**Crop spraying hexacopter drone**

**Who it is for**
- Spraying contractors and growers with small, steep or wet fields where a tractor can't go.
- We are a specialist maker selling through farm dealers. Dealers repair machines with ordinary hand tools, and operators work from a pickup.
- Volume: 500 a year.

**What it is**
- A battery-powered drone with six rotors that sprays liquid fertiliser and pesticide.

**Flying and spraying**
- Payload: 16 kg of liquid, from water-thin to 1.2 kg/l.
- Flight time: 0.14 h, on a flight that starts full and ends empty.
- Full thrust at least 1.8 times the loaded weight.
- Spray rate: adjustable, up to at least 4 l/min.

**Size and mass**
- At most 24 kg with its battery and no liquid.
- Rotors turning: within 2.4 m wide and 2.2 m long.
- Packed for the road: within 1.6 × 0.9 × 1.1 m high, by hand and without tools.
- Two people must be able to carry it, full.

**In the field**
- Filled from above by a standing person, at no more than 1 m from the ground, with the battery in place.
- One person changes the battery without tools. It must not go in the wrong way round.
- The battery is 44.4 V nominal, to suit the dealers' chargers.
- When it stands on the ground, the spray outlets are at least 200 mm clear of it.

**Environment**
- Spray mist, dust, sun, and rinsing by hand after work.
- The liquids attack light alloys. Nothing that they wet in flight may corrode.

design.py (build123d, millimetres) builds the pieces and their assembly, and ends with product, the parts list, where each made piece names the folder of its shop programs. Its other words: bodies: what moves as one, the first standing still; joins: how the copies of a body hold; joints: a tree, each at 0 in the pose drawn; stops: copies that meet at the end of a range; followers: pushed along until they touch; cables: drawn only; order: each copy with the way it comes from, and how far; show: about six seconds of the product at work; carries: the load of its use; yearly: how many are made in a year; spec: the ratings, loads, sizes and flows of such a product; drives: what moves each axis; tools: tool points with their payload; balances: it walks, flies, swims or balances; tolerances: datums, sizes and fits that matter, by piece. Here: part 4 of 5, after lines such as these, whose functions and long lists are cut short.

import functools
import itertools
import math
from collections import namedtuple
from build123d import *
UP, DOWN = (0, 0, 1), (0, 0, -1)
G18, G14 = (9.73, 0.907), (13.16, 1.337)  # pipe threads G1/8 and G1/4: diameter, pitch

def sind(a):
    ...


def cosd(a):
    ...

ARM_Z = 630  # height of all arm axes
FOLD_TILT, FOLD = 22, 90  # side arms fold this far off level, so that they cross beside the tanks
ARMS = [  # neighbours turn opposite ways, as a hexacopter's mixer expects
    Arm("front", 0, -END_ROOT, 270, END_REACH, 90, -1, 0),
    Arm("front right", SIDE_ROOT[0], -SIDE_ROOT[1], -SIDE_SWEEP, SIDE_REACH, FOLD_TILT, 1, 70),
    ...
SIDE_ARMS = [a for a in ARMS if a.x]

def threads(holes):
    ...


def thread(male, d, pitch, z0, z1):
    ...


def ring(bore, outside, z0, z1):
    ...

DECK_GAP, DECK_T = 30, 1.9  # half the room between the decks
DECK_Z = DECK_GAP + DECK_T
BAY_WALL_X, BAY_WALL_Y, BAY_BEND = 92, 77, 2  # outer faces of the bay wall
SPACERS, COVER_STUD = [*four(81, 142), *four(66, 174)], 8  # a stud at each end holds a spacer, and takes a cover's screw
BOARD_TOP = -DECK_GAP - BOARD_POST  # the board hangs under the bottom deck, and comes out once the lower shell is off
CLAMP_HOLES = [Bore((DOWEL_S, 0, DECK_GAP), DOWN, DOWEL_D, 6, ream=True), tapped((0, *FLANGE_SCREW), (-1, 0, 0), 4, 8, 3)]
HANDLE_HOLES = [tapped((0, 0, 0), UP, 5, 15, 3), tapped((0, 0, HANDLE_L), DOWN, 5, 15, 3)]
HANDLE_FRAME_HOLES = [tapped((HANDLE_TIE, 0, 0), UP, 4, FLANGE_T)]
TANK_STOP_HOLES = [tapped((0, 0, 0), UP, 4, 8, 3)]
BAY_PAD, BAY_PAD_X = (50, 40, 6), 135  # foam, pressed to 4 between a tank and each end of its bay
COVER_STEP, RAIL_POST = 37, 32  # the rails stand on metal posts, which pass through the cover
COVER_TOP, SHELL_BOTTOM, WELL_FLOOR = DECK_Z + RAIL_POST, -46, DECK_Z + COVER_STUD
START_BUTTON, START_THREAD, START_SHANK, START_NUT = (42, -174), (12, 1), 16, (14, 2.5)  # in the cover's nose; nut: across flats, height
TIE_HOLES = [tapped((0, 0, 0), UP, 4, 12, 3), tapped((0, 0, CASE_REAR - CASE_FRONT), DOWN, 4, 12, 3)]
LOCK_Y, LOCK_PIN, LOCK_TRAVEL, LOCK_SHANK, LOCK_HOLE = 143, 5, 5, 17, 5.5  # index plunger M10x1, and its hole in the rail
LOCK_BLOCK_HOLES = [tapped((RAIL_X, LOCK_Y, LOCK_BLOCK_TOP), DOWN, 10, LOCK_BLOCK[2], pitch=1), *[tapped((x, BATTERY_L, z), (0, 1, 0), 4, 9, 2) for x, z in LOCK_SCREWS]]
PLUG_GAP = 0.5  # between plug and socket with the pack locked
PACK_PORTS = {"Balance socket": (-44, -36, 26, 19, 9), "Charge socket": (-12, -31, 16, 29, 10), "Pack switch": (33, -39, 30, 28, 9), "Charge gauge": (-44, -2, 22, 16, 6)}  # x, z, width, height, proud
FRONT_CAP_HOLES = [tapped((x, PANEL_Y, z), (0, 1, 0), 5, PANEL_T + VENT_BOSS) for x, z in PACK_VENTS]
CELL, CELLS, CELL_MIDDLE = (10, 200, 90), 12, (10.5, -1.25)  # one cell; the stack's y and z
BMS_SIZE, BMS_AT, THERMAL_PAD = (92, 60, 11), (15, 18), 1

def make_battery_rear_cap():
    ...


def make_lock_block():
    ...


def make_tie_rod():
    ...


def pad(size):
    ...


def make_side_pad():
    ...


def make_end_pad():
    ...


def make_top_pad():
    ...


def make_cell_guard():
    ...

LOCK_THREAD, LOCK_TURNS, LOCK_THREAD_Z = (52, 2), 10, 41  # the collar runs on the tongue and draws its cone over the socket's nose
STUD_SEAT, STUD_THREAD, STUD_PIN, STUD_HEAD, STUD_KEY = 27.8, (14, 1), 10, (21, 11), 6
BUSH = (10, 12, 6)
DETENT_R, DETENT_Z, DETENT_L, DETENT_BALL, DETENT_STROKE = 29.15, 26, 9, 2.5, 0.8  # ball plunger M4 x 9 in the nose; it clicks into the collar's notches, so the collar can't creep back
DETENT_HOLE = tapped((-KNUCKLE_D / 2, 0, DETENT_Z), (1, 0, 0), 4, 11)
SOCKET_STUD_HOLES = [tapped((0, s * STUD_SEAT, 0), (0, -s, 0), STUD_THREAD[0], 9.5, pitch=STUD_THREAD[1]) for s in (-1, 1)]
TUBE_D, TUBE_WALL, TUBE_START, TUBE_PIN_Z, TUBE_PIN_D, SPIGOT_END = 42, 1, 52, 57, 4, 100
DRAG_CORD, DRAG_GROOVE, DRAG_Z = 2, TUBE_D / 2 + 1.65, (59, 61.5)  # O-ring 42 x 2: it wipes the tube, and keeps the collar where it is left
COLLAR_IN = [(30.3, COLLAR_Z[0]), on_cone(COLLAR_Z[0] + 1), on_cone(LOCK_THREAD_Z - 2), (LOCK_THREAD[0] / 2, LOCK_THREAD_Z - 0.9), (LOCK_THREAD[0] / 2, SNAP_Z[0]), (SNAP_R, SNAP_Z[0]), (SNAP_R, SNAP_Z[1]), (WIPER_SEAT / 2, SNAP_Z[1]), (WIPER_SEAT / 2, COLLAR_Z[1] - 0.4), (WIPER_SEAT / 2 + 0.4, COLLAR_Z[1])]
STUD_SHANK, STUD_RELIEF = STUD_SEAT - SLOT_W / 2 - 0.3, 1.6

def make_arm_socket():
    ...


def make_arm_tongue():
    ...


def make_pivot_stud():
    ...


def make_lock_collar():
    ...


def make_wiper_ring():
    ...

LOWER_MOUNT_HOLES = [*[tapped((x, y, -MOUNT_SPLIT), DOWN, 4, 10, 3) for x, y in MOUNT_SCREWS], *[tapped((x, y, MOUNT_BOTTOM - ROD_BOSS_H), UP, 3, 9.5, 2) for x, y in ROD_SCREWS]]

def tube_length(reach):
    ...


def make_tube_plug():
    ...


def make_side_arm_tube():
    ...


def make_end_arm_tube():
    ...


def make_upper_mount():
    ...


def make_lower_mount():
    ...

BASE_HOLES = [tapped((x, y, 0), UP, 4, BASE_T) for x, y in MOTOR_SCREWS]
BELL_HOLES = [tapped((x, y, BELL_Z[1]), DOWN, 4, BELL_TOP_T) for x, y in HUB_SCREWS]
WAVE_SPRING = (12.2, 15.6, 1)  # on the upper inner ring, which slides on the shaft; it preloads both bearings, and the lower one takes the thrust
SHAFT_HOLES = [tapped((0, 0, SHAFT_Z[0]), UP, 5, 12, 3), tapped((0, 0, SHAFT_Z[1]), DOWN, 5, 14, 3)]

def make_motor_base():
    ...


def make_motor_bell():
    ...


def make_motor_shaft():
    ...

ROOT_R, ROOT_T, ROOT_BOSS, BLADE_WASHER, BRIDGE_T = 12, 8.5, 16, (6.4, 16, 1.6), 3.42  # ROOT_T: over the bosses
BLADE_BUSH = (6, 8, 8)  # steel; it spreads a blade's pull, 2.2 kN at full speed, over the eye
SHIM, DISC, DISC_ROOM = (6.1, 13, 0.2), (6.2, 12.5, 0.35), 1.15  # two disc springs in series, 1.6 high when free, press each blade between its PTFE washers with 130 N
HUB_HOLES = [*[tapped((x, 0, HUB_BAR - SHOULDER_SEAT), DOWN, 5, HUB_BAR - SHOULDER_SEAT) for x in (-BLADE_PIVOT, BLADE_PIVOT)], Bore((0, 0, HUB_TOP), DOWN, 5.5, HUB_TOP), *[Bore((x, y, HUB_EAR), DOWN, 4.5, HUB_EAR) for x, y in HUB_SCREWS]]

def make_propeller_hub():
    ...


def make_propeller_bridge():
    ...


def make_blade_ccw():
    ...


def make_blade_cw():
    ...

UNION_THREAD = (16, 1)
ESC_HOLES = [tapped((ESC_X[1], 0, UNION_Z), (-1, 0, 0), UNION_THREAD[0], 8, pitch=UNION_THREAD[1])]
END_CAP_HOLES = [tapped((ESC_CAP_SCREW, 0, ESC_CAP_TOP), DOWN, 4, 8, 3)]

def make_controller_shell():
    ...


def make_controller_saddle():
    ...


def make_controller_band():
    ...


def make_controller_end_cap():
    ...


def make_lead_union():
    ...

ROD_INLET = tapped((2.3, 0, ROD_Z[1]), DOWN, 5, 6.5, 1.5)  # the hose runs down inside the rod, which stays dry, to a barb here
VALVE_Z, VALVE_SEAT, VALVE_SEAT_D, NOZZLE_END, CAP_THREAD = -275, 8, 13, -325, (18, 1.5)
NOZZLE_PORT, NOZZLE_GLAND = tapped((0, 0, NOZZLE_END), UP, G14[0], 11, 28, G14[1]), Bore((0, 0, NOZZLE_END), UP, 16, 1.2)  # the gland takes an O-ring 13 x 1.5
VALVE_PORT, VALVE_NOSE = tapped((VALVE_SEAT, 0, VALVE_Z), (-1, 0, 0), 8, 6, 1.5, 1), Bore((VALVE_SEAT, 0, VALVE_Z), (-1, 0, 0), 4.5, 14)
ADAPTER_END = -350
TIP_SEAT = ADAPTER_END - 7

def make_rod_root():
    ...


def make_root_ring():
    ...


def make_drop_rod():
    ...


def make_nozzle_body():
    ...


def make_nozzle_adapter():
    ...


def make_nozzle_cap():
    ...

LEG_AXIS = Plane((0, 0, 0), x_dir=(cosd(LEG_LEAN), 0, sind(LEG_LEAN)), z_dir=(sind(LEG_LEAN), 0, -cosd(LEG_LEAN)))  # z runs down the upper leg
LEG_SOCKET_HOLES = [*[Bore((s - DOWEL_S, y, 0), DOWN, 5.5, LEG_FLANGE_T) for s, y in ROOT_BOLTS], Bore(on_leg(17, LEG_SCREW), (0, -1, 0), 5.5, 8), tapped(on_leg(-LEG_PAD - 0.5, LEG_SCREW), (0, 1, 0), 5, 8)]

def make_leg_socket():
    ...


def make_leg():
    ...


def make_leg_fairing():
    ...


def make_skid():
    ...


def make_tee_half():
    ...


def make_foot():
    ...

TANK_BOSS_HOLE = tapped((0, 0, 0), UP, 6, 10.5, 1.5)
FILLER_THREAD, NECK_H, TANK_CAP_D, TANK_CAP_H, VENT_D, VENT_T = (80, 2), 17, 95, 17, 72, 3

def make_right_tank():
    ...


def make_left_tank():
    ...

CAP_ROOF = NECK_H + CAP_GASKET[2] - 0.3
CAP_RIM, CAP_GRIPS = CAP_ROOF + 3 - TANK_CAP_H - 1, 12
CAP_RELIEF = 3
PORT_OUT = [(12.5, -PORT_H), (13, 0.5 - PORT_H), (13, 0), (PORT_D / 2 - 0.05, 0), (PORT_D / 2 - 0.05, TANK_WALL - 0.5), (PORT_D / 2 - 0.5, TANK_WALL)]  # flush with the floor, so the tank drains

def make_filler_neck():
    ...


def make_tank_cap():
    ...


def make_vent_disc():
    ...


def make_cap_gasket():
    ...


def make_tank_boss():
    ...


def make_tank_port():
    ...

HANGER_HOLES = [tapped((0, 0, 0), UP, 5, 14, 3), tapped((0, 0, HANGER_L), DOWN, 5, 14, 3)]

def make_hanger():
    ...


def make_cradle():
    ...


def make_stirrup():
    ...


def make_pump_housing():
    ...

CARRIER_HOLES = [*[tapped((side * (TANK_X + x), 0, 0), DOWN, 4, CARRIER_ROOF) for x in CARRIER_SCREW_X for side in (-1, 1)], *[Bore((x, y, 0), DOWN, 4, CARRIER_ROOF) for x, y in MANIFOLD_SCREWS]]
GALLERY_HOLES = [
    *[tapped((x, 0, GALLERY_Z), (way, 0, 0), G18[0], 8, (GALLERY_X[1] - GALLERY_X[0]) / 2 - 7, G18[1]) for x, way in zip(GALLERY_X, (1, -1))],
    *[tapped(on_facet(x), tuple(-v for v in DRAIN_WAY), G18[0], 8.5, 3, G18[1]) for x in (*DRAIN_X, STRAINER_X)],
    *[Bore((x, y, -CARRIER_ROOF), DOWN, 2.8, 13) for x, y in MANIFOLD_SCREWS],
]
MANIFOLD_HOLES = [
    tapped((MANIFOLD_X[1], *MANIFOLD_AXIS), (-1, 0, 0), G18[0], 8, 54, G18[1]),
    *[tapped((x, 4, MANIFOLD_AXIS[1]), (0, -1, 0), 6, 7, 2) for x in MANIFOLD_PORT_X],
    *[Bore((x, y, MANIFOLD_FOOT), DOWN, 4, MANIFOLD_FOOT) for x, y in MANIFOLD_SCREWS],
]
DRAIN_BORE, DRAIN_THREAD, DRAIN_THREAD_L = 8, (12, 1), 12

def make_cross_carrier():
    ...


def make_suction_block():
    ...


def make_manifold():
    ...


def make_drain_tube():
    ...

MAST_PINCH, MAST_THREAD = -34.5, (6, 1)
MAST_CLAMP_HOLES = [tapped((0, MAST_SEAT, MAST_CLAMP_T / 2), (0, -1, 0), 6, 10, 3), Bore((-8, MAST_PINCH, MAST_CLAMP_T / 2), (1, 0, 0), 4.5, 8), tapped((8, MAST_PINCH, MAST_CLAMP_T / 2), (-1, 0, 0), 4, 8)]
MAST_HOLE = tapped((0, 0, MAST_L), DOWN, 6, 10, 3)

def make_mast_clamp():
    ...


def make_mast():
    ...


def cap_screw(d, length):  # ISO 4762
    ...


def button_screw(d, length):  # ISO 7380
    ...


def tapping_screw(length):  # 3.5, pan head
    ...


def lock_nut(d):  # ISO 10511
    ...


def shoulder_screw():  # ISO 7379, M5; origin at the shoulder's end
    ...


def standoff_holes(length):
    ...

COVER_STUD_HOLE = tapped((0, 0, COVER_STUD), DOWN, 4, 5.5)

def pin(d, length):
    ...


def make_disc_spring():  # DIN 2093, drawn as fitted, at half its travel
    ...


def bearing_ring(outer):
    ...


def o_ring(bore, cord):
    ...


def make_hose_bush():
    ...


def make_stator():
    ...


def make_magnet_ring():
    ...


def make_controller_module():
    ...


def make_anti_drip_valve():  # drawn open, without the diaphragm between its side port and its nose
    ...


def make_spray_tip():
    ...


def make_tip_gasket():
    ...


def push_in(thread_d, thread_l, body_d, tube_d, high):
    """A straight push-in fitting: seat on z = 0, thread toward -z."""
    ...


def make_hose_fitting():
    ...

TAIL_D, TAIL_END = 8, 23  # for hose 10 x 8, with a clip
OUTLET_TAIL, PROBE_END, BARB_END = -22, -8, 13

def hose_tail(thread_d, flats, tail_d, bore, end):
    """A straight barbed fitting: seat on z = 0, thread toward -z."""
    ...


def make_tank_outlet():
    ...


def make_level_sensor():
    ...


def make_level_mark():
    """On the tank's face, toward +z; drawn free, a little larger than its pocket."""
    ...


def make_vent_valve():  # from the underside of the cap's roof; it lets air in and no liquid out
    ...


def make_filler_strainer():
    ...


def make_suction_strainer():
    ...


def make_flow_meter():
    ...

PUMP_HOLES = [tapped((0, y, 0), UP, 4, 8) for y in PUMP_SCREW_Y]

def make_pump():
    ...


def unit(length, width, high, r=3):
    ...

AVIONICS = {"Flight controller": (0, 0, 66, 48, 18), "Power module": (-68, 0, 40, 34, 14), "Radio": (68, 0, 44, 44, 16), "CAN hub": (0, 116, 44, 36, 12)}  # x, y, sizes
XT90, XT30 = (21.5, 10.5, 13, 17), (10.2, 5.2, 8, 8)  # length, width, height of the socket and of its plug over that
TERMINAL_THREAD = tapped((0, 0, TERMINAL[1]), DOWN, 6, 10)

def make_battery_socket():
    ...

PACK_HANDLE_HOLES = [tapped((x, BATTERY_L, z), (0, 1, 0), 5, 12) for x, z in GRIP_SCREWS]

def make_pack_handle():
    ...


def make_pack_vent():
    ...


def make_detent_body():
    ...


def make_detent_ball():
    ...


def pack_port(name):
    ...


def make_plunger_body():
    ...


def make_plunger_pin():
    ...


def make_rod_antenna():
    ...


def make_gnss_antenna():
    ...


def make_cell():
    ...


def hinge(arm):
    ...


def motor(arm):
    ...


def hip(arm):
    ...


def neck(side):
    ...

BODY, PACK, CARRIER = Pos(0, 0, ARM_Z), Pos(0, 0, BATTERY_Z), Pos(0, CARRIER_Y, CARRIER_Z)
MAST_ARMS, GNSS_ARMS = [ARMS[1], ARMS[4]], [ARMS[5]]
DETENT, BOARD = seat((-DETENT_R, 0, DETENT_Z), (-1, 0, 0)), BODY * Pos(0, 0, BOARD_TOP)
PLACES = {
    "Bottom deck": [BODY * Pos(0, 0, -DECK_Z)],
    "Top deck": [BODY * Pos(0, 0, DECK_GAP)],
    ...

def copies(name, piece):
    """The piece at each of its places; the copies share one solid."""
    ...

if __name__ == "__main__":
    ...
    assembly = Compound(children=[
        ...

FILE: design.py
        *copies("Battery rear cap", make_battery_rear_cap()),  # Battery rear cap
        *copies("Tie rod", make_tie_rod()),  # Tie rod
        *copies("Tie rod screw", button_screw(4, 12)),  # Tie rod screw
        *copies("Rear cap screw", tapping_screw(13)),  # Rear cap screw
        *copies("Pack handle", make_pack_handle()),  # Pack handle
        *copies("Pack handle screw", button_screw(5, 14)),  # Pack handle screw
        *copies("Pack vent", make_pack_vent()),  # Pack vent
        *copies("Cell", make_cell()),  # Cell
        *copies("Cell guard", make_cell_guard()),  # Cell guard
        *copies("Side pad", make_side_pad()),  # Side pad
        *copies("End pad", make_end_pad()),  # End pad
        *copies("Top pad", make_top_pad()),  # Top pad
        *copies("Thermal pad", pad((*BMS_SIZE[:2], THERMAL_PAD))),  # Thermal pad
        *copies("Battery management board", unit(*BMS_SIZE)),  # Battery management board
        *copies("Battery socket", make_battery_socket()),  # Battery socket
        *copies("Balance socket", pack_port("Balance socket")),  # Balance socket
        *copies("Charge socket", pack_port("Charge socket")),  # Charge socket
        *copies("Pack switch", pack_port("Pack switch")),  # Pack switch
        *copies("Charge gauge", pack_port("Charge gauge")),  # Charge gauge
        *copies("Lock block", make_lock_block()),  # Lock block
        *copies("Lock block screw", button_screw(4, 10)),  # Lock block screw
        *copies("Lock plunger body", make_plunger_body()),  # Lock plunger body
        *copies("Lock plunger pin", make_plunger_pin()),  # Lock plunger pin
        *copies("Arm socket", make_arm_socket()),  # Arm socket
        *copies("Detent body", make_detent_body()),  # Detent body
        *copies("Detent ball", make_detent_ball()),  # Detent ball
        *copies("Arm tongue", make_arm_tongue()),  # Arm tongue
        *copies("Pivot bush", ring(*BUSH[:2], 0, BUSH[2])),  # Pivot bush
        *copies("Pivot stud", make_pivot_stud()),  # Pivot stud
        *copies("Lock collar", make_lock_collar()),  # Lock collar
        *copies("Wiper ring", make_wiper_ring()),  # Wiper ring
        *copies("Collar O-ring", o_ring(TUBE_D, DRAG_CORD)),  # Collar O-ring
        *copies("Side arm tube", make_side_arm_tube()),  # Side arm tube
        *copies("End arm tube", make_end_arm_tube()),  # End arm tube
        *copies("Tube pin", pin(TUBE_PIN_D, TUBE_D)),  # Tube pin
        *copies("Tube plug", make_tube_plug()),  # Tube plug
        *copies("Upper mount", make_upper_mount()),  # Upper mount
        *copies("Lower mount", make_lower_mount()),  # Lower mount
        *copies("Mount screw", button_screw(4, 40)),  # Mount screw
        *copies("Controller saddle", make_controller_saddle()),  # Controller saddle
        *copies("Controller shell", make_controller_shell()),  # Controller shell
        *copies("Motor controller", make_controller_module()),  # Motor controller
        *copies("Controller end cap", make_controller_end_cap()),  # Controller end cap
        *copies("End cap screw", button_screw(4, 12)),  # End cap screw
        *copies("Controller band", make_controller_band()),  # Controller band
        *copies("Band screw", tapping_screw(16)),  # Band screw
        *copies("Lead union", make_lead_union()),  # Lead union
        *copies("Motor base", make_motor_base()),  # Motor base

        *copies("Motor screw, thread lock", cap_screw(4, 8)),  # Motor screw, thread lock
        *copies("Stator", make_stator()),  # Stator
        *copies("Bearing outer ring", bearing_ring(True)),  # Bearing outer ring
        *copies("Bearing inner ring", bearing_ring(False)),  # Bearing inner ring
        *copies("Wave spring", ring(*WAVE_SPRING[:2], 0, WAVE_SPRING[2])),  # Wave spring
        *copies("Motor shaft", make_motor_shaft()),  # Motor shaft
        *copies("Motor bell", make_motor_bell()),  # Motor bell
        *copies("Magnet ring", make_magnet_ring()),  # Magnet ring
        *copies("Shaft washer", ring(5.3, 15, 0, 1)),  # Shaft washer
        *copies("Shaft screw, thread lock", button_screw(5, 12)),  # Shaft screw, thread lock
        *copies("Propeller hub", make_propeller_hub()),  # Propeller hub
        *copies("Hub screw, thread lock", button_screw(4, 8)),  # Hub screw, thread lock
        *copies("Blade washer", ring(*BLADE_WASHER[:2], 0, BLADE_WASHER[2])),  # Blade washer
        *copies("Blade CCW", make_blade_ccw()),  # Blade CCW
        *copies("Blade CW", make_blade_cw()),  # Blade CW
        *copies("Blade bush", ring(BLADE_BUSH[0] + 0.02, BLADE_BUSH[1], 0, BLADE_BUSH[2])),  # Blade bush
        *copies("Blade shim", ring(*SHIM[:2], 0, SHIM[2])),  # Blade shim
        *copies("Blade spring", make_disc_spring()),  # Blade spring
        *copies("Propeller bridge", make_propeller_bridge()),  # Propeller bridge
        *copies("Blade screw", shoulder_screw()),  # Blade screw
        *copies("Bridge screw, thread lock", button_screw(5, 35)),  # Bridge screw, thread lock
        *copies("Rod root", make_rod_root()),  # Rod root
        *copies("Drop rod", make_drop_rod()),  # Drop rod
        *copies("Nozzle body", make_nozzle_body()),  # Nozzle body
        *copies("Nozzle adapter", make_nozzle_adapter()),  # Nozzle adapter
        *copies("Tip gasket", make_tip_gasket()),  # Tip gasket
        *copies("Spray tip", make_spray_tip()),  # Spray tip
        *copies("Nozzle cap", make_nozzle_cap()),  # Nozzle cap
        *copies("Hose bush", make_hose_bush()),  # Hose bush
        *copies("Rod fitting", hose_tail(5, 7, 4.2, 2.6, BARB_END)),  # Rod fitting
        *copies("Adapter O-ring", o_ring(13, 1.5)),  # Adapter O-ring
        *copies("Root ring", make_root_ring()),  # Root ring
        *copies("Rod screw", button_screw(3, 10)),  # Rod screw
        *copies("Anti-drip valve", make_anti_drip_valve()),  # Anti-drip valve
        *copies("Leg socket", make_leg_socket()),  # Leg socket
        *copies("Leg", make_leg()),  # Leg
        *copies("Leg fairing", make_leg_fairing()),  # Leg fairing
        *copies("Leg screw", cap_screw(5, 35)),  # Leg screw
        *copies("Skid", make_skid()),  # Skid
        *copies("Tee half", make_tee_half()),  # Tee half
        *copies("Tee screw", button_screw(4, 40)),  # Tee screw
        *copies("Tee nut", lock_nut(4)),  # Tee nut
        *copies("Foot", make_foot()),  # Foot
        *copies("Right tank", make_right_tank()),  # Right tank
        *copies("Left tank", make_left_tank()),  # Left tank
        *copies("Filler neck", make_filler_neck()),  # Filler neck
        *copies("Filler strainer", make_filler_strainer()),  # Filler strainer
        *copies("Tank cap", make_tank_cap()),  # Tank cap
        *copies("Cap gasket", make_cap_gasket()),  # Cap gasket
        *copies("Vent disc", make_vent_disc()),  # Vent disc
        *copies("Vent valve", make_vent_valve()),  # Vent valve
        *copies("Level mark", make_level_mark()),  # Level mark
        *copies("Tank port", make_tank_port()),  # Tank port
        *copies("Tank outlet", make_tank_outlet()),  # Tank outlet
        *copies("Level sensor", make_level_sensor()),  # Level sensor
        *copies("Tank boss", make_tank_boss()),  # Tank boss
        *copies("Tank screw", button_screw(6, 12)),  # Tank screw
        *copies("Hanger", make_hanger()),  # Hanger
        *copies("Cradle", make_cradle()),  # Cradle
        *copies("Stirrup", make_stirrup()),  # Stirrup
        *copies("Pump housing", make_pump_housing()),  # Pump housing
        *copies("Housing screw", button_screw(5, 20)),  # Housing screw
        *copies("Stirrup screw", button_screw(5, 16)),  # Stirrup screw
        *copies("Pump", make_pump()),  # Pump
        *copies("Pump screw, thread lock", button_screw(4, 8)),  # Pump screw, thread lock
        *copies("Cross carrier", make_cross_carrier()),  # Cross carrier
        *copies("Carrier screw, thread lock", button_screw(4, 8)),  # Carrier screw, thread lock
        *copies("Suction block", make_suction_block()),  # Suction block
        *copies("Suction tail", hose_tail(G18[0], 14, TAIL_D, 6, TAIL_END)),  # Suction tail
        *copies("Suction strainer", make_suction_strainer()),  # Suction strainer
        *copies("Drain valve", push_in(G18[0], 6, 21, 12, 24)),  # Drain valve
        *copies("Drain tube", make_drain_tube()),  # Drain tube
        *copies("Manifold", make_manifold()),  # Manifold
        *copies("Manifold screw", tapping_screw(19)),  # Manifold screw
        *copies("Flow meter", make_flow_meter()),  # Flow meter
        *copies("Hose fitting", make_hose_fitting()),  # Hose fitting
        *copies("Mast clamp", make_mast_clamp()),  # Mast clamp
        *copies("GNSS clamp", make_mast_clamp()),  # GNSS clamp
        *copies("Pinch screw", cap_screw(4, 16)),  # Pinch screw
        *copies("Mast", make_mast()),  # Mast
        *copies("Rod antenna", make_rod_antenna()),  # Rod antenna
        *copies("GNSS antenna", make_gnss_antenna()),  # GNSS antenna
    ])


# ------------------------------------------------------------------ the product
BLACK, GLOSS_BLACK, TUBE_GREY, BLUE = "#1e1e20 anodised", "#0d0d0e anodised", "#35353a anodised", "#1468c8 anodised"
BRONZE, CHAMPAGNE, GOLD = "#a08f6c anodised", "#c4bca8 anodised", "#b8995a anodised"
POWDER, GLOSS_POWDER = "#1e1e20 paint", "#0d0d0e paint"
ORANGE, WHITE, GREY, BLACK_PLASTIC, YELLOW = "#ee6a14 plastic", "#ececee plastic", "#35353a plastic", "#1b1b1d plastic", "#c9ad3c plastic"
STEEL = "stainless steel"
MOTOR = "frameless brushless outrunner motor 7020, 135 KV, 44.4 V 3200 W, sensorless"
PLUNGER = "index plunger M10x1, pin 5, travel 5, no rest position"
BALL_PLUNGER = "ball plunger M4 x 9, slot, stainless, 4 to 9 N"
PUSH_BUTTON = "sealed push button M12x1 with seal and self-locking nut, 5 V, stainless"


def made(folder, material, finish, cut=()):
    return {"folder": folder, "material": material, "finish": finish, **({"threads": cut} if cut else {})}


def standard(size, finish=STEEL):
    return {"bought": size, "finish": finish}


def bought(name, material, finish, grams, cut=()):
    return {"bought": name, "material": material, "finish": finish, "grams": grams, **({"threads": cut} if cut else {})}


PIECES = {
    "Bottom deck": made("bottom_deck", "aluminium 6061-T6", BLACK),
    "Top deck": made("top_deck", "aluminium 6061-T6", BLACK),
    "Deck spacer": bought("hexagon standoff M4 x 60, female-female, aluminium", "aluminium", BLACK, 6.5, threads(standoff_holes(2 * DECK_GAP))),
    "Cover stud": bought("hexagon standoff M4 x 8, male-female, aluminium", "aluminium", BLACK, 1, [thread(True, 4, 0.7, 0, -8), *threads([COVER_STUD_HOLE])]),
    "Root clamp": made("root_clamp", "aluminium A380", POWDER, threads(CLAMP_HOLES)),
    "Root dowel": standard("ISO2338 5x8"),
    "Side root bolt": standard("ISO4762 M5x80"),
    "End root bolt": standard("ISO4762 M5x75"),
    "Root nut": standard("ISO7040 M5"),
    "Root flange": made("root_flange", "aluminium 6061-T6", BLACK),
    "Flange screw": standard("ISO7380 M4x12"),
    "Bay wall": made("bay_wall", "aluminium 5052-H32", BRONZE),
    "Handle frame": made("handle_frame", "aluminium 6061-T6", BLACK, threads(HANDLE_FRAME_HOLES)),
    "Handle frame screw": standard("ISO7380 M4x6"),
    "Handle": made("handle", "acetal (POM)", GREY, threads(HANDLE_HOLES)),
    "Handle screw": standard("ISO7380 M5x20"),
    "Tank stop": made("tank_stop", "aluminium 6061-T6", BLACK, threads(TANK_STOP_HOLES)),
    "Tank stop screw": standard("ISO7380 M4x8"),
    "Bay pad": made("bay_pad", "foam", "dark grey foam"),
    "Hose grommet": bought("narrow-lipped EPDM grommet, groove 16 x 2, bore 12", "rubber EPDM", "black rubber", 1),
    "Board standoff": standard("STANDOFF M3x6"),
    "Power board": made("power_board", "FR4", "green"),
    "Board screw": standard("ISO7380 M3x6"),
    "Inlet terminal": bought("press-fit power terminal M6, 13 x 13, 25 pins, 250 A", "brass", "tin", 15, threads([TERMINAL_THREAD])),
    "Cable lug": bought("angled tubular cable lug M6, 10 mm2, with sleeve", "copper", "tin", 5),
    "Terminal screw": standard("ISO7380 M6x10"),
    "Arm outlet": bought("board socket XT90, upright, 45 A, 90 A peak", "PA6", YELLOW, 7),
    "Arm plug": bought("cable plug XT90 with cap, 45 A, 90 A peak", "PA6", YELLOW, 8),
    "Fused outlet": bought("board socket XT30, upright, 15 A", "PA6", YELLOW, 1),
    "Small plug": bought("cable plug XT30, 15 A", "PA6", YELLOW, 1),
    "Flight controller": bought("flight controller 5 V 2 W with inertial sensors and barometer, on a damping pad", "aluminium", BLACK, 90),
    "Power module": bought("power module 15 to 90 V in, 5 V 5 A out, with fuse", "ABS", BLACK_PLASTIC, 40),
    "Radio": bought("radio receiver and telemetry unit 5 V 2 W, outside antennas", "ABS", BLACK_PLASTIC, 55),
    "CAN hub": bought("CAN hub 5 V 0.2 W", "ABS", BLACK_PLASTIC, 25),
    "Rail post": bought("hexagon standoff M4 x 32, female-female, aluminium", "aluminium", BLACK, 3, threads(standoff_holes(RAIL_POST))),
    "Rail post screw": standard("ISO7380 M4x12"),
    "Upper cover": made("upper_cover", "PC-ABS", ORANGE),
    "Lower shell": made("lower_shell", "PC-ABS", ORANGE),
    "Cover screw": standard("ISO7380 M4x6"),
    "Seam bumper": made("seam_bumper", "rubber EPDM", "#2a2a2e rubber"),
    "Nose clasp": made("nose_clasp", "aluminium 5052-H32", CHAMPAGNE),
    "Clasp screw": standard("ISO7380 M4x12"),
    "Clasp nut": standard("ISO10511 M4"),
    "Start button": bought(PUSH_BUTTON, "stainless steel", STEEL, 10, [thread(True, *START_THREAD, 0, -START_SHANK)]),
    "Start button nut": bought(PUSH_BUTTON, "stainless steel", STEEL, 1.1, [thread(False, *START_THREAD, 0, START_NUT[1])]),
    "Battery plug": bought("anti-spark blade plug, 2 pole, blades 18 x 2, 60 V 200 A, 480 A for 10 s", "PA6", BLACK_PLASTIC, 38),
    "Plug cushion": made("plug_cushion", "foam", "dark grey foam"),
    "Plug hood": made("plug_hood", "PC-ABS", ORANGE),
    "Hood screw": standard("TAPPING 3.5x9.5"),
    "Battery rail": made("battery_rail", "aluminium 6063-T6", BLACK),
    "Rail screw": standard("ISO10642 M4x16"),
    "Battery case": made("battery_case", "PC-ABS V0", ORANGE),
    "Battery front cap": made("battery_front_cap", "aluminium A380", POWDER, threads(FRONT_CAP_HOLES)),
    "Battery rear cap": made("battery_rear_cap", "PA6-GF30 V0", BLACK_PLASTIC),
    "Tie rod": made("tie_rod", "aluminium 6061-T6", "aluminium", threads(TIE_HOLES)),
    "Tie rod screw": standard("ISO7380 M4x12"),
    "Rear cap screw": standard("TAPPING 3.5x13"),
    "Pack handle": bought("bridge handle, 125 centres, 45 clear, M5 inserts, 500 N", "PA6-GF30", BLACK_PLASTIC, 45, threads(PACK_HANDLE_HOLES)),
    "Pack handle screw": standard("ISO7380 M5x14"),
    "Pack vent": bought("membrane vent plug M5 with seal, IP67", "stainless steel", STEEL, 1.5, [thread(True, 5, 0.8, 0, -4)]),
    "Cell": bought("lithium pouch cell 3.7 V 22 Ah 25C, 10 x 90 x 200, one of twelve in series", "lithium polymer", "aluminium", 405),
    "Cell guard": made("cell_guard", "PC V0", BLACK_PLASTIC),
    "Side pad": made("side_pad", "foam", "dark grey foam"),
    "End pad": made("end_pad", "foam", "dark grey foam"),
    "Top pad": made("top_pad", "foam", "dark grey foam"),
    "Thermal pad": bought("self-adhesive thermal gap pad 92 x 60 x 1, 3 W/m K", "silicone", "grey rubber", 13),
    "Battery management board": bought("battery management module 12S 200 A, 480 A for 10 s, on an aluminium base, with balancer, protection, fuse and thermistor", "aluminium", "green plastic", 85),
    "Battery socket": bought("blade socket, 2 pole, sprung contacts 16 long, 60 V 200 A, 480 A for 10 s", "PA6", BLACK_PLASTIC, 30),
    "Balance socket": bought("balance socket, 14 pole", "PA6", "#b9bcc2 plastic", 6),
    "Charge socket": bought("charge socket XT90, 60 V 45 A", "PA6", YELLOW, 9),
    "Pack switch": bought("sealed push switch 5 V, wakes the pack", "PA6", "#555a66 plastic", 8),
    "Charge gauge": bought("charge gauge with four lamps, 5 V 0.1 W", "PC", "#8c867a plastic", 4),
    "Lock block": made("lock_block", "aluminium 6061-T6", BLACK, threads(LOCK_BLOCK_HOLES)),
    "Lock block screw": standard("ISO7380 M4x10"),
    "Lock plunger body": bought(PLUNGER, "stainless steel", STEEL, 10, [thread(True, 10, 1, -1, -LOCK_SHANK)]),
    "Lock plunger pin": bought(PLUNGER, "stainless steel", BLACK_PLASTIC, 10),
    "Arm socket": made("arm_socket", "aluminium 6061-T6", BLUE, threads([*SOCKET_STUD_HOLES, DETENT_HOLE])),
    "Detent body": bought(BALL_PLUNGER, "stainless steel", STEEL, 0.67, [thread(True, 4, 0.7, 0, -DETENT_L)]),
    "Detent ball": bought(BALL_PLUNGER, "stainless steel", STEEL, 0.06),
    "Arm tongue": made("arm_tongue", "aluminium 6061-T6", BLUE, [thread(True, *LOCK_THREAD, LOCK_THREAD_Z, TUBE_START)]),
    "Pivot bush": bought("wrapped plain bush 10 x 12 x 6, PTFE lined", "steel", "bronze", 1.5),
    "Pivot stud": made("pivot_stud", "aluminium 7075-T6", BLUE, [thread(True, *STUD_THREAD, -STUD_RELIEF, -STUD_SHANK)]),
    "Lock collar": made("lock_collar", "aluminium 6061-T6", GLOSS_BLACK, [thread(False, *LOCK_THREAD, COLLAR_IN[3][1], COLLAR_IN[4][1])]),
    "Wiper ring": made("wiper_ring", "acetal (POM)", "#5a9a32 plastic"),
    "Collar O-ring": standard("ORING 42x2", "black rubber"),
    "Side arm tube": made("side_arm_tube", "aluminium 6061-T6", TUBE_GREY),
    "End arm tube": made("end_arm_tube", "aluminium 6061-T6", TUBE_GREY),
    "Tube pin": bought("coiled spring pin 4 x 42, stainless", "stainless steel", STEEL, 2.5),
    "Tube plug": made("tube_plug", "aluminium 6061-T6", "aluminium"),
    "Upper mount": made("upper_mount", "aluminium A380", POWDER),
    "Lower mount": made("lower_mount", "aluminium A380", POWDER, threads(LOWER_MOUNT_HOLES)),
    "Mount screw": standard("ISO7380 M4x40"),
    "Controller saddle": made("controller_saddle", "PA6-GF30", BLACK_PLASTIC),
    "Controller shell": made("controller_shell", "aluminium A380", GLOSS_POWDER, threads(ESC_HOLES)),
    "Motor controller": bought("brushless motor controller, potted, 12S 80 A, sensorless field oriented, 4 mm bullet sockets", "aluminium", BLACK_PLASTIC, 62),
    "Controller end cap": made("controller_end_cap", "aluminium 6063-T6", GOLD, threads(END_CAP_HOLES)),
    "End cap screw": standard("ISO7380 M4x12"),
    "Controller band": made("controller_band", "PA6-GF30", BLACK_PLASTIC),
    "Band screw": standard("TAPPING 3.5x16", "brass"),
    "Lead union": made("lead_union", "aluminium 6061-T6", GOLD, [thread(True, *UNION_THREAD, -1.6, -6.5)]),
    "Motor base": made("motor_base", "aluminium 6061-T6", BLACK, threads(BASE_HOLES)),
    "Motor screw, thread lock": standard("ISO4762 M4x8"),
    "Stator": bought(MOTOR, "electrical steel and copper", "copper", 275),
    "Bearing outer ring": standard("BEARING 6901"),
    "Bearing inner ring": standard("BEARING 6901"),
    "Wave spring": bought("wave spring 12.2 x 15.6, 2.5 high when free, 30 N at 1", "stainless spring steel 301", STEEL, 0.3),
    "Motor shaft": made("motor_shaft", "stainless steel 303", STEEL, threads(SHAFT_HOLES)),
    "Motor bell": made("motor_bell", "aluminium 6061-T6", BLACK, threads(BELL_HOLES)),
    "Magnet ring": bought(MOTOR, "steel and neodymium", "nickel", 130),
    "Shaft washer": bought("large washer ISO7093 M5, 15 x 1", "stainless steel", STEEL, 1.2),
    "Shaft screw, thread lock": standard("ISO7380 M5x12"),
    "Propeller hub": made("propeller_hub", "aluminium 6061-T6", GLOSS_BLACK, threads(HUB_HOLES)),
    "Hub screw, thread lock": standard("ISO7380 M4x8"),
    "Blade washer": bought("PTFE washer 6.4 x 16 x 1.6", "PTFE", "white plastic", 0.6),
    "Blade CCW": made("blade_ccw", "PA6-GF30", GREY),
    "Blade CW": made("blade_cw", "PA6-GF30", GREY),
    "Blade bush": bought("wrapped plain bush 6 x 8 x 8, PTFE lined", "steel", "bronze", 1.2),
    "Blade shim": bought("shim ring 6 x 13 x 0.2, stainless", "stainless steel", STEEL, 0.2),
    "Blade spring": bought("disc spring DIN 2093 C, 12.5 x 6.2 x 0.35, 151 N, stainless", "stainless spring steel 301", STEEL, 0.25),
    "Propeller bridge": made("propeller_bridge", "aluminium 6061-T6", GLOSS_BLACK),
    "Blade screw": bought("shoulder screw 6 x 20, M5, ISO 7379, 12.9, nickel plated, thread lock", "steel", "nickel", 8.2, [thread(True, 5, 0.8, -1, -9.5)]),
    "Bridge screw, thread lock": standard("ISO7380 M5x35"),
    "Rod root": made("rod_root", "rubber EPDM", "#35353a rubber"),
    "Drop rod": made("drop_rod", "aluminium 6061-T6", TUBE_GREY),
    "Nozzle body": made("nozzle_body", "PVC", BLACK_PLASTIC, threads([NOZZLE_PORT, VALVE_PORT, ROD_INLET])),
    "Nozzle adapter": made("nozzle_adapter", "acetal (POM)", "#b8995a plastic", [thread(True, *CAP_THREAD, -339.3, ADAPTER_END), thread(True, *G14, NOZZLE_END + 2, NOZZLE_END + 9)]),
    "Tip gasket": bought("nozzle seat gasket 7 x 16 x 3, FKM", "rubber FKM", "black rubber", 0.7),
    "Spray tip": bought("hollow cone spray tip, 1.2 l/min at 3 bar", "acetal", "#b5b2a8 plastic", 4),
    "Nozzle cap": made("nozzle_cap", "acetal (POM)", "#9c1fa8 plastic", [thread(False, *CAP_THREAD, -339.5, TIP_SEAT + 3)]),
    "Hose bush": bought("flanged EPDM sleeve for an 11 mm hole, bore 7, 12 long", "rubber EPDM", "black rubber", 1),
    "Rod fitting": bought("hose barb fitting M5 with seal, hose 4 mm, straight, stainless 316", "stainless steel 316", STEEL, 1.8, [thread(True, 5, 0.8, 0, -5.5)]),
    "Adapter O-ring": {**standard("ORING 13x1.5", "black rubber"), "material": "rubber FKM"},
    "Root ring": made("root_ring", "aluminium 6061-T6", BLACK),
    "Rod screw": standard("ISO7380 M3x10"),
    "Anti-drip valve": bought("diaphragm anti-drip valve cartridge M8x1 with seals, opens at 0.7 bar", "acetal", BLACK_PLASTIC, 9, [thread(True, 8, 1, 0, -5)]),
    "Leg socket": made("leg_socket", "aluminium A380", POWDER, threads(LEG_SOCKET_HOLES)),
    "Leg": made("leg", "aluminium 6061-T6", TUBE_GREY),
    "Leg fairing": made("leg_fairing", "PA6-GF30", GREY),
    "Leg screw": standard("ISO4762 M5x35"),
    "Skid": made("skid", "aluminium 6061-T6", TUBE_GREY),
    "Tee half": made("tee_half", "PA6-GF30", BLACK_PLASTIC),
    "Tee screw": standard("ISO7380 M4x40"),
    "Tee nut": standard("ISO10511 M4"),
    "Foot": made("foot", "rubber EPDM", "black rubber"),
    "Right tank": made("right_tank", "HDPE", WHITE),
    "Left tank": made("left_tank", "HDPE", WHITE),
    "Filler neck": made("filler_neck", "HDPE", WHITE, [thread(True, *FILLER_THREAD, 5.5, NECK_H)]),
    "Filler strainer": bought("filler strainer basket 66 mm, 50 mesh", "PP", WHITE, 6),
    "Tank cap": made("tank_cap", "PP", BLACK_PLASTIC, [thread(False, *FILLER_THREAD, CAP_RIM, CAP_ROOF - CAP_RELIEF)]),
    "Cap gasket": made("cap_gasket", "rubber FKM", "black rubber"),
    "Vent disc": made("vent_disc", "PP", WHITE),
    "Vent valve": bought("snap-in duckbill vent valve for a 4 mm hole, FKM", "rubber FKM", "black rubber", 0.3),
    "Level mark": bought("oval rubber insert 20.5 x 10.5 x 3.2, EPDM", "rubber EPDM", "black rubber", 0.7),
    "Tank port": made("tank_port", "HDPE", WHITE, [thread(False, *G14, PORT_OUT[0][1], PORT_OUT[-1][1])]),
    "Tank outlet": bought("flanged tank outlet G1/4 with seal, 8 mm hose tail with clip", "PP", BLACK_PLASTIC, 6, [thread(True, *G14, 0, 9)]),
    "Level sensor": bought("liquid level probe G1/4 with seal, 250 mm, 5 V, with sealed plug", "PP", BLACK_PLASTIC, 22, [thread(True, *G14, 0, 9)]),
    "Tank boss": made("tank_boss", "HDPE", WHITE, threads([TANK_BOSS_HOLE])),
    "Tank screw": standard("ISO7380 M6x12"),
    "Hanger": made("hanger", "aluminium 6061-T6", BLACK, threads(HANGER_HOLES)),
    "Cradle": made("cradle", "PA6-GF30", GREY),
    "Stirrup": made("stirrup", "aluminium 5052-H32", BRONZE),
    "Pump housing": made("pump_housing", "PA6-GF30", GREY),
    "Housing screw": standard("ISO7380 M5x20"),
    "Stirrup screw": standard("ISO7380 M5x16"),
    "Pump": bought("brushless diaphragm pump 44.4 V 60 W, 0.5 to 5 l/min, with driver (PWM speed input) and 3.5 bar bypass", "PP", BLACK_PLASTIC, 340, threads(PUMP_HOLES)),
    "Pump screw, thread lock": standard("ISO7380 M4x8"),
    "Cross carrier": made("cross_carrier", "aluminium 6063-T6", BRONZE, threads(CARRIER_HOLES)),
    "Carrier screw, thread lock": standard("ISO7380 M4x8"),
    "Suction block": made("suction_block", "PP", BLACK_PLASTIC, threads(GALLERY_HOLES)),
    "Suction tail": bought("hose barb fitting G1/8 with seal, hose 8 mm, straight", "PP", BLACK_PLASTIC, 2, [thread(True, *G18, 0, -5.5)]),
    "Suction strainer": bought("line strainer G1/8 with bowl, 80 mesh, 8 mm hose tail with clip", "PP", BLACK_PLASTIC, 18, [thread(True, *G18, 0, -6)]),
    "Drain valve": bought("twist drain valve G1/8, outlet M12x1, 10 bar", "acetal", BLACK_PLASTIC, 12, [thread(True, *G18, 0, -6), thread(False, *DRAIN_THREAD, 2, 2 + DRAIN_THREAD_L)]),  # shut in flight; drawn without its shutter
    "Drain tube": made("drain_tube", "aluminium 6061-T6", "aluminium", [thread(True, *DRAIN_THREAD, 0, DRAIN_THREAD_L)]),
    "Manifold": made("manifold", "PP", BLACK_PLASTIC, threads(MANIFOLD_HOLES)),
    "Manifold screw": standard("TAPPING 3.5x19"),
    "Flow meter": bought("turbine flow meter G1/8, 0.3 to 6 l/min, 5 V", "acetal", BLACK_PLASTIC, 28, [thread(True, *G18, 0, -6)]),
    "Hose fitting": bought("push-in fitting M6 with seal, 6 mm tube, straight, 10 bar", "acetal", BLACK_PLASTIC, 5, [thread(True, 6, 1, 0, -5)]),
    "Mast clamp": made("mast_clamp", "aluminium 6061-T6", BLUE, threads(MAST_CLAMP_HOLES)),
    "GNSS clamp": made("mast_clamp", "aluminium 6061-T6", BLACK, threads(MAST_CLAMP_HOLES)),
    "Pinch screw": standard("ISO4762 M4x16"),
    "Mast": made("mast", "aluminium 7075-T6", TUBE_GREY, [thread(True, *MAST_THREAD, -1.6, -8), *threads([MAST_HOLE])]),
    "Rod antenna": bought("rod antenna 2.4 GHz, M6 stud", "ABS", BLACK_PLASTIC, 20, [thread(True, 6, 1, 0, -8)]),
    "GNSS antenna": bought("helical GNSS antenna with compass, 5 V 0.5 W, M6 stud", "ASA", BLACK_PLASTIC, 55, [thread(True, 6, 1, 0, -8)]),
}

PLACE = {f"{name}-{k}": place for name, places in PLACES.items() for k, place in enumerate(places, 1)}


def every(*pieces):
    return [f"{name}-{k + 1}" for name in pieces for k in range(len(PLACES[name]))]


def nearest_arm(copy):
    x, y, _ = PLACE[copy].position
    return max(ARMS, key=lambda arm: x * cosd(arm.heading) + y * sind(arm.heading))


def of(arm, *pieces):
    """The copies of these pieces that belong to an arm."""
    return [copy for copy in every(*pieces) if nearest_arm(copy) is arm]


def one(arm, *pieces):
    return of(arm, *pieces)[0]


def on_side(side, *pieces):
    return [copy for copy in every(*pieces) if PLACE[copy].position.X * side > 0]


def point(frame, at=(0, 0, 0)):
    return [round(v, 3) for v in (frame * Pos(at)).position]


def way_of(frame, way=UP):
    return [round(v, 6) for v in (frame * Pos(way)).position - frame.position]


BLADES, TUBES = ("Blade CCW", "Blade CW"), ("Side arm tube", "End arm tube")
NOZZLE_PIECES = ("Hose bush", "Rod root", "Root ring", "Rod fitting", "Drop rod", "Nozzle body", "Adapter O-ring", "Nozzle adapter", "Tip gasket", "Spray tip", "Nozzle cap", "Rod screw", "Anti-drip valve")
ARM_PIECES = (
    "Arm tongue", "Pivot bush", *TUBES, "Tube pin", "Tube plug", "Upper mount", "Lower mount", "Mount screw", "Controller saddle", "Controller shell", "Motor controller", "Controller end cap",
    "End cap screw", "Controller band", "Band screw", "Lead union", "Motor base", "Motor screw, thread lock", "Stator", "Bearing outer ring", *NOZZLE_PIECES,
)
ROTOR_PIECES = ("Motor shaft", "Motor bell", "Magnet ring", "Bearing inner ring", "Wave spring", "Shaft washer", "Shaft screw, thread lock", "Propeller hub", "Hub screw, thread lock", "Blade washer", "Blade shim", "Blade spring", "Propeller bridge", "Blade screw", "Bridge screw, thread lock")
PACK_PIECES = (
    "Battery case", "Battery front cap", "Battery rear cap", "Tie rod", "Tie rod screw", "Rear cap screw", "Pack handle", "Pack handle screw", "Pack vent", "Cell", "Cell guard", "Side pad", "End pad", "Top pad",
    "Thermal pad", "Battery management board", "Battery socket", *PACK_PORTS, "Lock block", "Lock block screw", "Lock plunger body",
)
TANKS = {"right": 1, "left": -1}
BLADE_FOLD, CAP_TURNS, PACK_TRAVEL = 92, 7, 305
ROTOR_THRUST = 145  # N, at full speed
PACK_VOLTS, HOVER_AMPS, MEAN_AMPS, PEAK_AMPS, SPRAY_BAR = 44.4, 150, 120, 460, 3.5  # hovering with full tanks; mean of a flight that empties them; for seconds; at the pump's bypass
ROTOR_RATED, ROTOR_PEAK, ROTOR_SPEED = 3, 5.4, 28500  # N m, and 4750 rpm; full, it hovers at 2.3 N m and 3250 rpm, so its thrust is about twice its weight

bodies = {"frame": [], "battery": every(*PACK_PIECES), "lock pin": every("Lock plunger pin")}
joints = [
    {"name": "battery", "type": "slide", "on": "frame", "moves": "battery", "at": point(PACK), "axis": [0, 1, 0], "range": [-PLUG_GAP, PACK_TRAVEL], "comes_out": True, "after": {"battery lock": LOCK_TRAVEL}},
    {"name": "battery lock", "type": "slide", "on": "battery", "moves": "lock pin", "at": point(PLACE["Lock plunger pin-1"]), "axis": UP, "range": [0, LOCK_TRAVEL], "holds_by": every("Lock plunger pin", "Lock plunger body")},  # its own spring keeps the pin down
]
stops, drives, followers = [], [], []
for name, side in TANKS.items():
    bodies[f"{name} cap"] = on_side(side, "Tank cap", "Vent disc", "Vent valve", "Cap gasket")
    joints.append({"name": f"{name} cap", "type": "screw", "on": "frame", "moves": f"{name} cap", "at": point(neck(side)), "axis": way_of(neck(side)), "pitch": FILLER_THREAD[1], "range": [0, 360 * CAP_TURNS], "comes_out": True})


def stowed(arm):
    """What frees an arm to fold: its collar run back, and its blades laid along it toward the body."""
    across = math.copysign(85, sind(arm.blades - arm.heading))
    return {f"{arm.name} collar": 360 * LOCK_TURNS, f"{arm.name} blade 1": across, f"{arm.name} blade 2": -across}


FOLDS_LAST = {ARMS[2]: ARMS[1], ARMS[4]: ARMS[5]}  # a rear side arm folds after the one in front of it, and upward
# A folded arm's collar is run down again. Its mouth bears on the socket's cheeks, and on the barrel or an aerial's clamp, and so clamps the arm: angles of fold and collar
PARKED = {arm: (80.4, 425) if arm in MAST_ARMS + GNSS_ARMS else (86.3, 25) for arm in ARMS}
for arm in ARMS:
    first = {**stowed(FOLDS_LAST[arm]), f"{FOLDS_LAST[arm].name} fold": FOLD} if arm in FOLDS_LAST else {}
    limb, collar, spinner, fold, detent = (f"{arm.name} {word}" for word in ("arm", "collar", "rotor", "fold", "detent"))
    bodies |= {limb: of(arm, *ARM_PIECES), collar: of(arm, "Lock collar", "Wiper ring", "Collar O-ring"), spinner: of(arm, *ROTOR_PIECES), detent: of(arm, "Detent ball")}
    joints += [
        {"name": fold, "type": "hinge", "on": "frame", "moves": limb, "at": point(hinge(arm)), "axis": way_of(hinge(arm), (0, 1, 0)), "range": [0, FOLD], "after": {**first, **stowed(arm)}, "holds_by": of(arm, "Lock collar", "Arm socket")},
        {"name": collar, "type": "screw", "on": limb, "moves": collar, "at": point(hinge(arm)), "axis": way_of(hinge(arm)), "pitch": LOCK_THREAD[1], "range": [0, 360 * LOCK_TURNS], "comes_out": True, "holds_by": of(arm, "Collar O-ring", *TUBES)},
        {"name": spinner, "type": "hinge", "on": limb, "moves": spinner, "at": point(motor(arm)), "axis": [0, 0, arm.spin]},
        {"name": detent, "type": "slide", "on": "frame", "moves": detent, "at": point(hinge(arm) * DETENT), "axis": way_of(hinge(arm) * DETENT, DOWN), "range": [0, DETENT_STROKE]},
    ]
    stops += [{"joint": fold, "at": angle, "between": of(arm, "Arm tongue", "Arm socket")} for angle in (0, FOLD)]
    followers.append({"joint": detent, "between": of(arm, "Detent ball", "Lock collar"), "toward": -1})
    drives.append({"joint": spinner, "by": of(arm, "Stator", "Magnet ring"), "rated": ROTOR_RATED, "peak": ROTOR_PEAK, "speed": ROTOR_SPEED, "brake": False})
    for k, (copy, bush, washer) in enumerate(zip(of(arm, *BLADES), of(arm, "Blade bush"), of(arm, "Blade washer")), 1):
        leaf = f"{arm.name} blade {k}"
        bodies[leaf] = [copy, bush]
        joints.append({"name": leaf, "type": "hinge", "on": spinner, "moves": leaf, "at": point(PLACE[copy]), "axis": UP, "range": [-BLADE_FOLD, BLADE_FOLD], "holds_by": [washer, copy]})
        stops += [{"joint": leaf, "at": angle, "between": [copy, one(arm, "Propeller hub")]} for angle in (-BLADE_FOLD, BLADE_FOLD)]


def joined(some, others, how):
    """Each of some to the one other, or to the others in turn."""
    return [[copy, others[k * len(others) // len(some)], how] for k, copy in enumerate(some)]


CELL_COPIES = every("Cell")
joins = [
    *joined(every("Board standoff"), ["Bottom deck-1"], "press"),
    *joined(every("Hose grommet"), ["Bottom deck-1"], "snap"),
    *joined(every("Inlet terminal"), ["Power board-1"], "press"),
    *joined(every("Arm outlet", "Fused outlet"), ["Power board-1"], "solder"),
    *joined(every("Arm plug", "Small plug"), every("Arm outlet", "Fused outlet"), "press"),
    *[[copy, min(every("Bay wall"), key=lambda wall: (PLACE[wall] * Pos(BAY_PAD_X, BAY_WALL_Y, 0)).position.sub(PLACE[copy].position).length), "glue"] for copy in every("Bay pad")],
    ["Plug cushion-1", "Battery plug-1", "glue"],
    *joined(every(*AVIONICS), ["Top deck-1"], "glue"),  # foam mounting tape, which peels off
    *joined(every("Root dowel"), every("Root clamp")[::2], "press"),
    *joined(every("Pivot bush"), every("Arm tongue"), "press"),
    *joined(every("Tube pin"), every("Arm tongue"), "press"),
    *joined(every("Wiper ring"), every("Lock collar"), "snap"),
    *[[bush, copy, "press"] for arm in ARMS for bush, copy in zip(of(arm, "Blade bush"), of(arm, *BLADES))],
    *joined(every("Stator"), every("Motor base"), "glue"),
    *joined(every("Bearing outer ring"), every("Motor base"), "press"),
    *joined(every("Motor shaft"), every("Motor bell"), "press"),
    *joined(every("Magnet ring"), every("Motor bell"), "glue"),
    *joined(every("Motor controller"), every("Controller shell"), "glue"),
    *[[one(arm, piece), one(arm, *TUBES), how] for arm in ARMS for piece, how in (("Arm tongue", "glue"), ("Tube plug", "glue"), ("Upper mount", "clamp"), ("Lower mount", "clamp"), ("Controller band", "clamp"))],
    *joined(every("Rod root"), every("Drop rod"), "glue"),
    *joined(every("Nozzle body"), every("Drop rod"), "glue"),
    *joined(every("Leg fairing"), every("Leg"), "glue"),
    *joined(every("Foot"), every("Skid"), "press"),
    *[[copy, one(nearest_arm(copy), "Arm socket"), "clamp"] for copy in every("Mast clamp", "GNSS clamp")],
    *joined(every("Filler neck"), every("Right tank", "Left tank"), "weld"),
    *joined(every("Tank port"), every("Right tank", "Left tank"), "weld"),
    *joined(every("Tank boss"), every("Right tank", "Left tank"), "weld"),
    *joined(every("Filler strainer"), every("Filler neck"), "rests"),
    *joined(every("Seam bumper"), ["Lower shell-1"], "glue"),
    *joined(every("Level mark"), every("Right tank", "Left tank"), "press"),
    *joined(every("Vent disc"), every("Tank cap"), "weld"),
    *joined(every("Vent valve"), every("Tank cap"), "snap"),
    *joined(every("Cap gasket"), every("Tank cap"), "press"),
    *joined(every("Hose bush"), [one(arm, "Lower mount") for arm in SIDE_ARMS], "press"),
    *joined(CELL_COPIES[1:], CELL_COPIES[:-1], "glue"),  # cells, guards and pads are taped to each other
    *joined(every("Cell guard"), [CELL_COPIES[-1], CELL_COPIES[0]], "glue"),
    *joined(every("Side pad")[:4], every("Cell guard"), "glue"),

    *joined([every("Side pad")[4], *every("End pad", "Top pad")], [CELL_COPIES[CELLS // 2]], "glue"),
    *joined(every("Battery front cap", "Battery management board"), ["Thermal pad-1"], "glue"),
    *joined(every("Battery front cap", "Battery rear cap"), ["Battery case-1"], "glue"),  # polyurethane sealant, also under the screws' heads; the tie rods carry the load
    *joined(every("Battery socket", *PACK_PORTS), ["Battery front cap-1"], "glue"),
]


# ------------------------------------------------------------------ order of assembly
# Every screw and stud that ends in a metal thread is locked: by a nylon patch next to PC-ABS, which liquid thread lock cracks, elsewhere by the liquid.
def put(copies, way=None, travel=0):
    return {"put": copies, **({"from": list(way), "travel": travel} if way else {})}


def fit(copies, travel):
    """Steps for copies that come in against their own z, or along it for a negative travel."""
    ways = {}
    for copy in copies:
        ways.setdefault(tuple(way_of(PLACE[copy], (0, 0, math.copysign(1, travel)))), []).append(copy)
    return [put(some, way, abs(travel)) for way, some in ways.items()]


def built_aside(name, first, steps, way=None, travel=0):
    return [{"group": name, "steps": [put([first]), *steps]}, put([f"@{name}"], way, travel)]


def layer(piece, k):
    """The lower (0) or upper (1) copy on every blade pivot."""
    return [copy for arm in ARMS for copy in of(arm, piece)[2 * k:2 * k + 2]]


def motor_steps(arm):
    outer, inner = of(arm, "Bearing outer ring"), of(arm, "Bearing inner ring")
    return [
        put(of(arm, "Stator"), UP, 40),
        put([outer[1], inner[1]], UP, 10),
        put([outer[0], inner[0]], DOWN, 20),
        put(of(arm, "Wave spring"), UP, 5),
        *built_aside(f"{arm.name} bell", one(arm, "Motor bell"), [put(of(arm, "Magnet ring"), DOWN, 40), put(of(arm, "Motor shaft"), DOWN, 55)], UP, 55),
        put(of(arm, "Shaft washer"), DOWN, 12),
        put(of(arm, "Shaft screw, thread lock"), DOWN, 25),
        put(of(arm, "Upper mount"), DOWN, 25),
        put(of(arm, "Motor screw, thread lock"), DOWN, 45),
    ]


def nozzle_steps(arm):
    body = built_aside(f"{arm.name} nozzle body", one(arm, "Nozzle body"), [put(of(arm, "Rod fitting"), UP, 25)], DOWN, 40)  # its hose is clipped on first, and fed up through the rod
    tip = [put(of(arm, piece), DOWN, 40) for piece in ("Adapter O-ring", "Nozzle adapter", "Tip gasket", "Spray tip", "Nozzle cap")]
    return [
        put(of(arm, "Hose bush"), DOWN, 15),
        *built_aside(f"{arm.name} nozzle", one(arm, "Drop rod"), [put(of(arm, "Rod root"), UP, 50), put(of(arm, "Root ring"), DOWN, 225), *body, *tip, *fit(of(arm, "Anti-drip valve"), 15)], DOWN, 10),
        put(of(arm, "Rod screw"), DOWN, 15),
    ]


def arm_steps(arm):
    """The loom is fed in from the tongue, its bare bullet plugs first; they and the motor's are pushed into the controller before that is set down."""
    out = way_of(hinge(arm))
    controller = [put(of(arm, "Motor controller"), DOWN, 40), put(of(arm, "Controller end cap"), DOWN, 35), put(of(arm, "End cap screw"), UP, 15), *fit(of(arm, "Lead union"), 10)]
    return [
        *fit(of(arm, "Pivot bush"), 10),
        put(of(arm, *TUBES), out, 55),
        put(of(arm, "Tube pin"), UP, 45),
        put(of(arm, "Tube plug"), out, 12),
        *built_aside(f"{arm.name} lock", one(arm, "Lock collar"), [put(of(arm, "Wiper ring"), out, 6), put(of(arm, "Collar O-ring"), out, 6)], out, tube_length(arm.reach) + 30),
        put(of(arm, "Lower mount"), DOWN, 25),
        *built_aside(f"{arm.name} motor", one(arm, "Motor base"), motor_steps(arm), UP, 25),
        put(of(arm, "Mount screw"), UP, 70),
        put(of(arm, "Controller saddle"), UP, 15),
        {"group": f"{arm.name} controller", "steps": [put(of(arm, "Controller shell")), *controller]},
        {"put": [f"@{arm.name} controller"], "path": [[-8 * v for v in out], [0, 0, 75]]},  # the union's nose slides in under the bell
        put(of(arm, "Controller band"), DOWN, 50),
        put(of(arm, "Band screw"), UP, 40),
        *(nozzle_steps(arm) if arm in SIDE_ARMS else []),
    ]


def socket_steps(arm):
    """A root is built aside. What slips over the socket's inner end goes on first, and a side root's flange ties its two clamp halves."""
    lower, upper = of(arm, "Root clamp")
    rings = [put([copy], way_of(hinge(arm), DOWN), 120) for copy in of(arm, "Mast clamp", "GNSS clamp", "Root flange")]
    screws = [{"put": [copy], "path": [[14 * v for v in way_of(PLACE[copy])], [0, 0, math.copysign(60, PLACE[copy].position.Z - ARM_Z)]]} for copy in of(arm, "Flange screw")]
    clamp = [*built_aside(f"{arm.name} lower clamp", lower, [put(of(arm, "Root dowel"), UP, 35)], DOWN, 35), put([upper], UP, 35), *screws, *fit(of(arm, "Pinch screw"), 18)]
    return built_aside(f"{arm.name} root", one(arm, "Arm socket"), [put(of(arm, "Detent body", "Detent ball"), way_of(hinge(arm) * DETENT), 12), *rings, *clamp], UP, 70)


def tank_steps(name, side):
    fittings = [*fit(on_side(side, "Filler neck"), 8), put(on_side(side, "Tank port", "Tank boss"), DOWN, 18), put(on_side(side, "Tank outlet", "Level sensor"), DOWN, 260), *fit(on_side(side, "Level mark"), 8)]
    return built_aside(f"{name} tank", f"{name.title()} tank-1", fittings, UP, 310)


def cap_steps(name, side):
    cap, = on_side(side, "Tank cap")
    return built_aside(f"{name} lid", cap, [*fit(on_side(side, "Vent disc"), 5), *fit(on_side(side, "Vent valve"), 15), *fit(on_side(side, "Cap gasket"), -20)], way_of(neck(side)), 20)


FRONT, REAR = (0, -1, 0), (0, 1, 0)
stack_steps = [*[put([cell], (1, 0, 0), 5) for cell in CELL_COPIES[1:]], *fit(every("Cell guard"), 5), *fit(every("Side pad", "End pad", "Top pad"), 10)]
front_steps = [put(every("Battery socket", *PACK_PORTS), FRONT, 25), *fit(every("Pack vent"), 8), *fit(every("Thermal pad"), 5), *fit(every("Battery management board"), 5)]
rear_steps = [put(every("Lock block", "Pack handle"), REAR, 5), *fit(every("Lock block screw", "Pack handle screw"), 45)]
battery_steps = [
    *built_aside("cells", CELL_COPIES[0], stack_steps, REAR, 245),
    *built_aside("battery front", "Battery front cap-1", front_steps, FRONT, 20),
    put(every("Tie rod"), REAR, 245),
    *fit(every("Tie rod screw")[:4], 25),
    *built_aside("battery rear", "Battery rear cap-1", rear_steps, REAR, 42),
    *fit([*every("Tie rod screw")[4:], *every("Rear cap screw")], 20),
]
plumbing_steps = [
    *built_aside("suction", "Suction block-1", [*fit(every("Suction tail", "Suction strainer", "Drain valve"), 10), *fit(every("Drain tube"), 25)], DOWN, 30),
    *built_aside("manifold", "Manifold-1", fit(every("Flow meter", "Hose fitting"), 10), UP, 5),
    put(every("Manifold screw"), UP, 40),
    put(every("Pump housing"), UP, 20),
    put(every("Stirrup"), UP, 60),
    put(every("Carrier screw, thread lock"), UP, 70),
    put(every("Pump"), UP, 60),
    put(every("Pump screw, thread lock"), DOWN, 12),
]
order = [  # the frame is stacked in a jig, which carries the sockets' outer ends until the root bolts are tight
    put(every("Bottom deck")),
    put(every("Board standoff", "Hose grommet", "Deck spacer"), UP, 10),
    put(every("Cover stud")[len(SPACERS):], DOWN, 10),
    *[step for arm in ARMS for step in socket_steps(arm)],
    put(every("Bay wall"), UP, 75),
    *built_aside("top deck", "Top deck-1", [put(every("Rail post", *AVIONICS), UP, 5), put(every("Rail post screw"), DOWN, 15)], UP, 15),
    put(every("Cover stud")[:len(SPACERS)], UP, 10),
    put(every("Side root bolt", "End root bolt"), UP, 85),
    put(every("Leg socket"), DOWN, 20),
    put(every("Root nut"), DOWN, 16),
    *fit(every("Tank stop", "Bay pad"), 5),
    *[{"put": [copy], "path": [[14 * v for v in way_of(PLACE[copy])], [math.copysign(60, PLACE[copy].position.X), 0, 0]]} for copy in every("Tank stop screw")],
    *fit(every("Handle frame"), 3),
    *fit(every("Handle frame screw"), 10),
    put(every("Handle"), UP, 35),
    *fit(every("Handle screw"), 22),
    *[step for arm in SIDE_ARMS for step in built_aside(f"{arm.name} leg", one(arm, "Leg"), fit(of(arm, "Leg fairing"), -340), way_of(hip(arm) * LEG_AXIS.location), 60)],
    *fit(every("Leg screw"), 45),
    put(every("Hanger"), DOWN, 16),
    put(every("Skid"), DOWN, 10),
    *[put([copy], way_of(PLACE[copy], (1, 0, 0)), 20) for copy in every("Tee half")],
    *fit(every("Tee screw"), 45),
    *fit(every("Tee nut"), 10),
    *fit(every("Foot"), 40),
    *[step for arm in ARMS for step in built_aside(f"{arm.name} arm", one(arm, "Arm tongue"), arm_steps(arm), way_of(hinge(arm)), 55)],
    *fit(every("Pivot stud"), 18),
    put(every("Mast", "GNSS antenna"), UP, 12),
    put(every("Rod antenna"), UP, 12),
    *built_aside("board", "Power board-1", [put(every("Inlet terminal", "Arm outlet", "Fused outlet"), UP, 6)], DOWN, 30),
    put(every("Board screw"), DOWN, 10),
    put(every("Arm plug", "Small plug", "Cable lug"), UP, 75),  # all wiring is done through the top deck's windows, before the covers go on; only the start button's lead is plugged in as the upper cover comes down
    put(every("Terminal screw"), UP, 70),
    put(every("Lower shell"), DOWN, 45),
    put(every("Cover screw")[len(SPACERS):], DOWN, 25),
    put(every("Seam bumper"), UP, 50),
    *built_aside("cover", "Upper cover-1", [put(every("Nose clasp"), FRONT, 30), *fit(every("Clasp screw"), 14), *fit(every("Clasp nut"), 10), put(every("Start button"), UP, 20), put(every("Start button nut"), DOWN, 20)], UP, 95),
    put(every("Cover screw")[:len(SPACERS)], UP, 45),
    *built_aside("plug", "Battery plug-1", [put(every("Plug cushion"), FRONT, 25)], UP, 10),  # it hangs on its leads, and is drawn up through the cover as that comes down
    put(every("Battery rail"), UP, 10),
    put(every("Plug hood"), UP, 14),
    put(every("Hood screw", "Rail screw"), UP, 20),
    put(every("Cradle"), DOWN, 30),
    *built_aside("plumbing", "Cross carrier-1", plumbing_steps, DOWN, 40),
    put(every("Stirrup screw", "Housing screw"), DOWN, 24),
    *[step for name, side in TANKS.items() for step in tank_steps(name, side)],
    put(every("Tank screw"), DOWN, 70),
    *fit(every("Filler strainer"), 50),
    *[step for name, side in TANKS.items() for step in cap_steps(name, side)],
    put(every("Propeller hub"), UP, 8),
    put(every("Hub screw, thread lock"), UP, 25),
    put(layer("Blade washer", 0), UP, 15),
    *[step for arm in ARMS for copy, bush in zip(of(arm, *BLADES), of(arm, "Blade bush")) for step in built_aside(f"{copy} with bush", copy, [put([bush], UP, 10)], UP, 15)],
    put(layer("Blade washer", 1), UP, 5),
    put(every("Blade shim"), UP, 5),
    *[put(layer("Blade spring", k), UP, 5) for k in (0, 1)],
    put(every("Propeller bridge"), UP, 5),
    put(every("Blade screw", "Bridge screw, thread lock"), UP, 38),
    *built_aside("battery", "Battery case-1", battery_steps, REAR, PACK_TRAVEL),
    {"put": every("Lock plunger body", "Lock plunger pin"), "path": [[0, 0, 24], [0, 70, 0]]},  # in the shop it goes into the pack first, and is held up while that slides in
]


# ------------------------------------------------------------------ cables and hoses
POWER_D, SIGNAL_D, SENSOR_D, CORE_D, TWIN_D, SUCTION_D, BATTERY_LEAD_D, PHASE_D = 4.5, 3, 2.5, 1.6, 4, 10, 6.5, 4.2
RED, BLACK_LEAD, GREY_LEAD = "red rubber", "black rubber", "dark grey rubber"
RIBBON = (RED, BLACK_LEAD, GREY_LEAD)  # 5 V, return, data
AVIONICS_Z, LOOM_Z, UNDER_SHELL = DECK_Z + 7, 4, SHELL_BOTTOM - 12  # from the arm axes
LANE, HINGE_LOOP = 5, 20  # leads pass the tube's pin on both sides; they are free for this far on each side of the pivot
FC_X, FC_Y = (size / 2 for size in AVIONICS["Flight controller"][2:4])
XT90_TOP, XT30_TOP = (BOARD_TOP + size[2] + size[3] for size in (XT90, XT30))
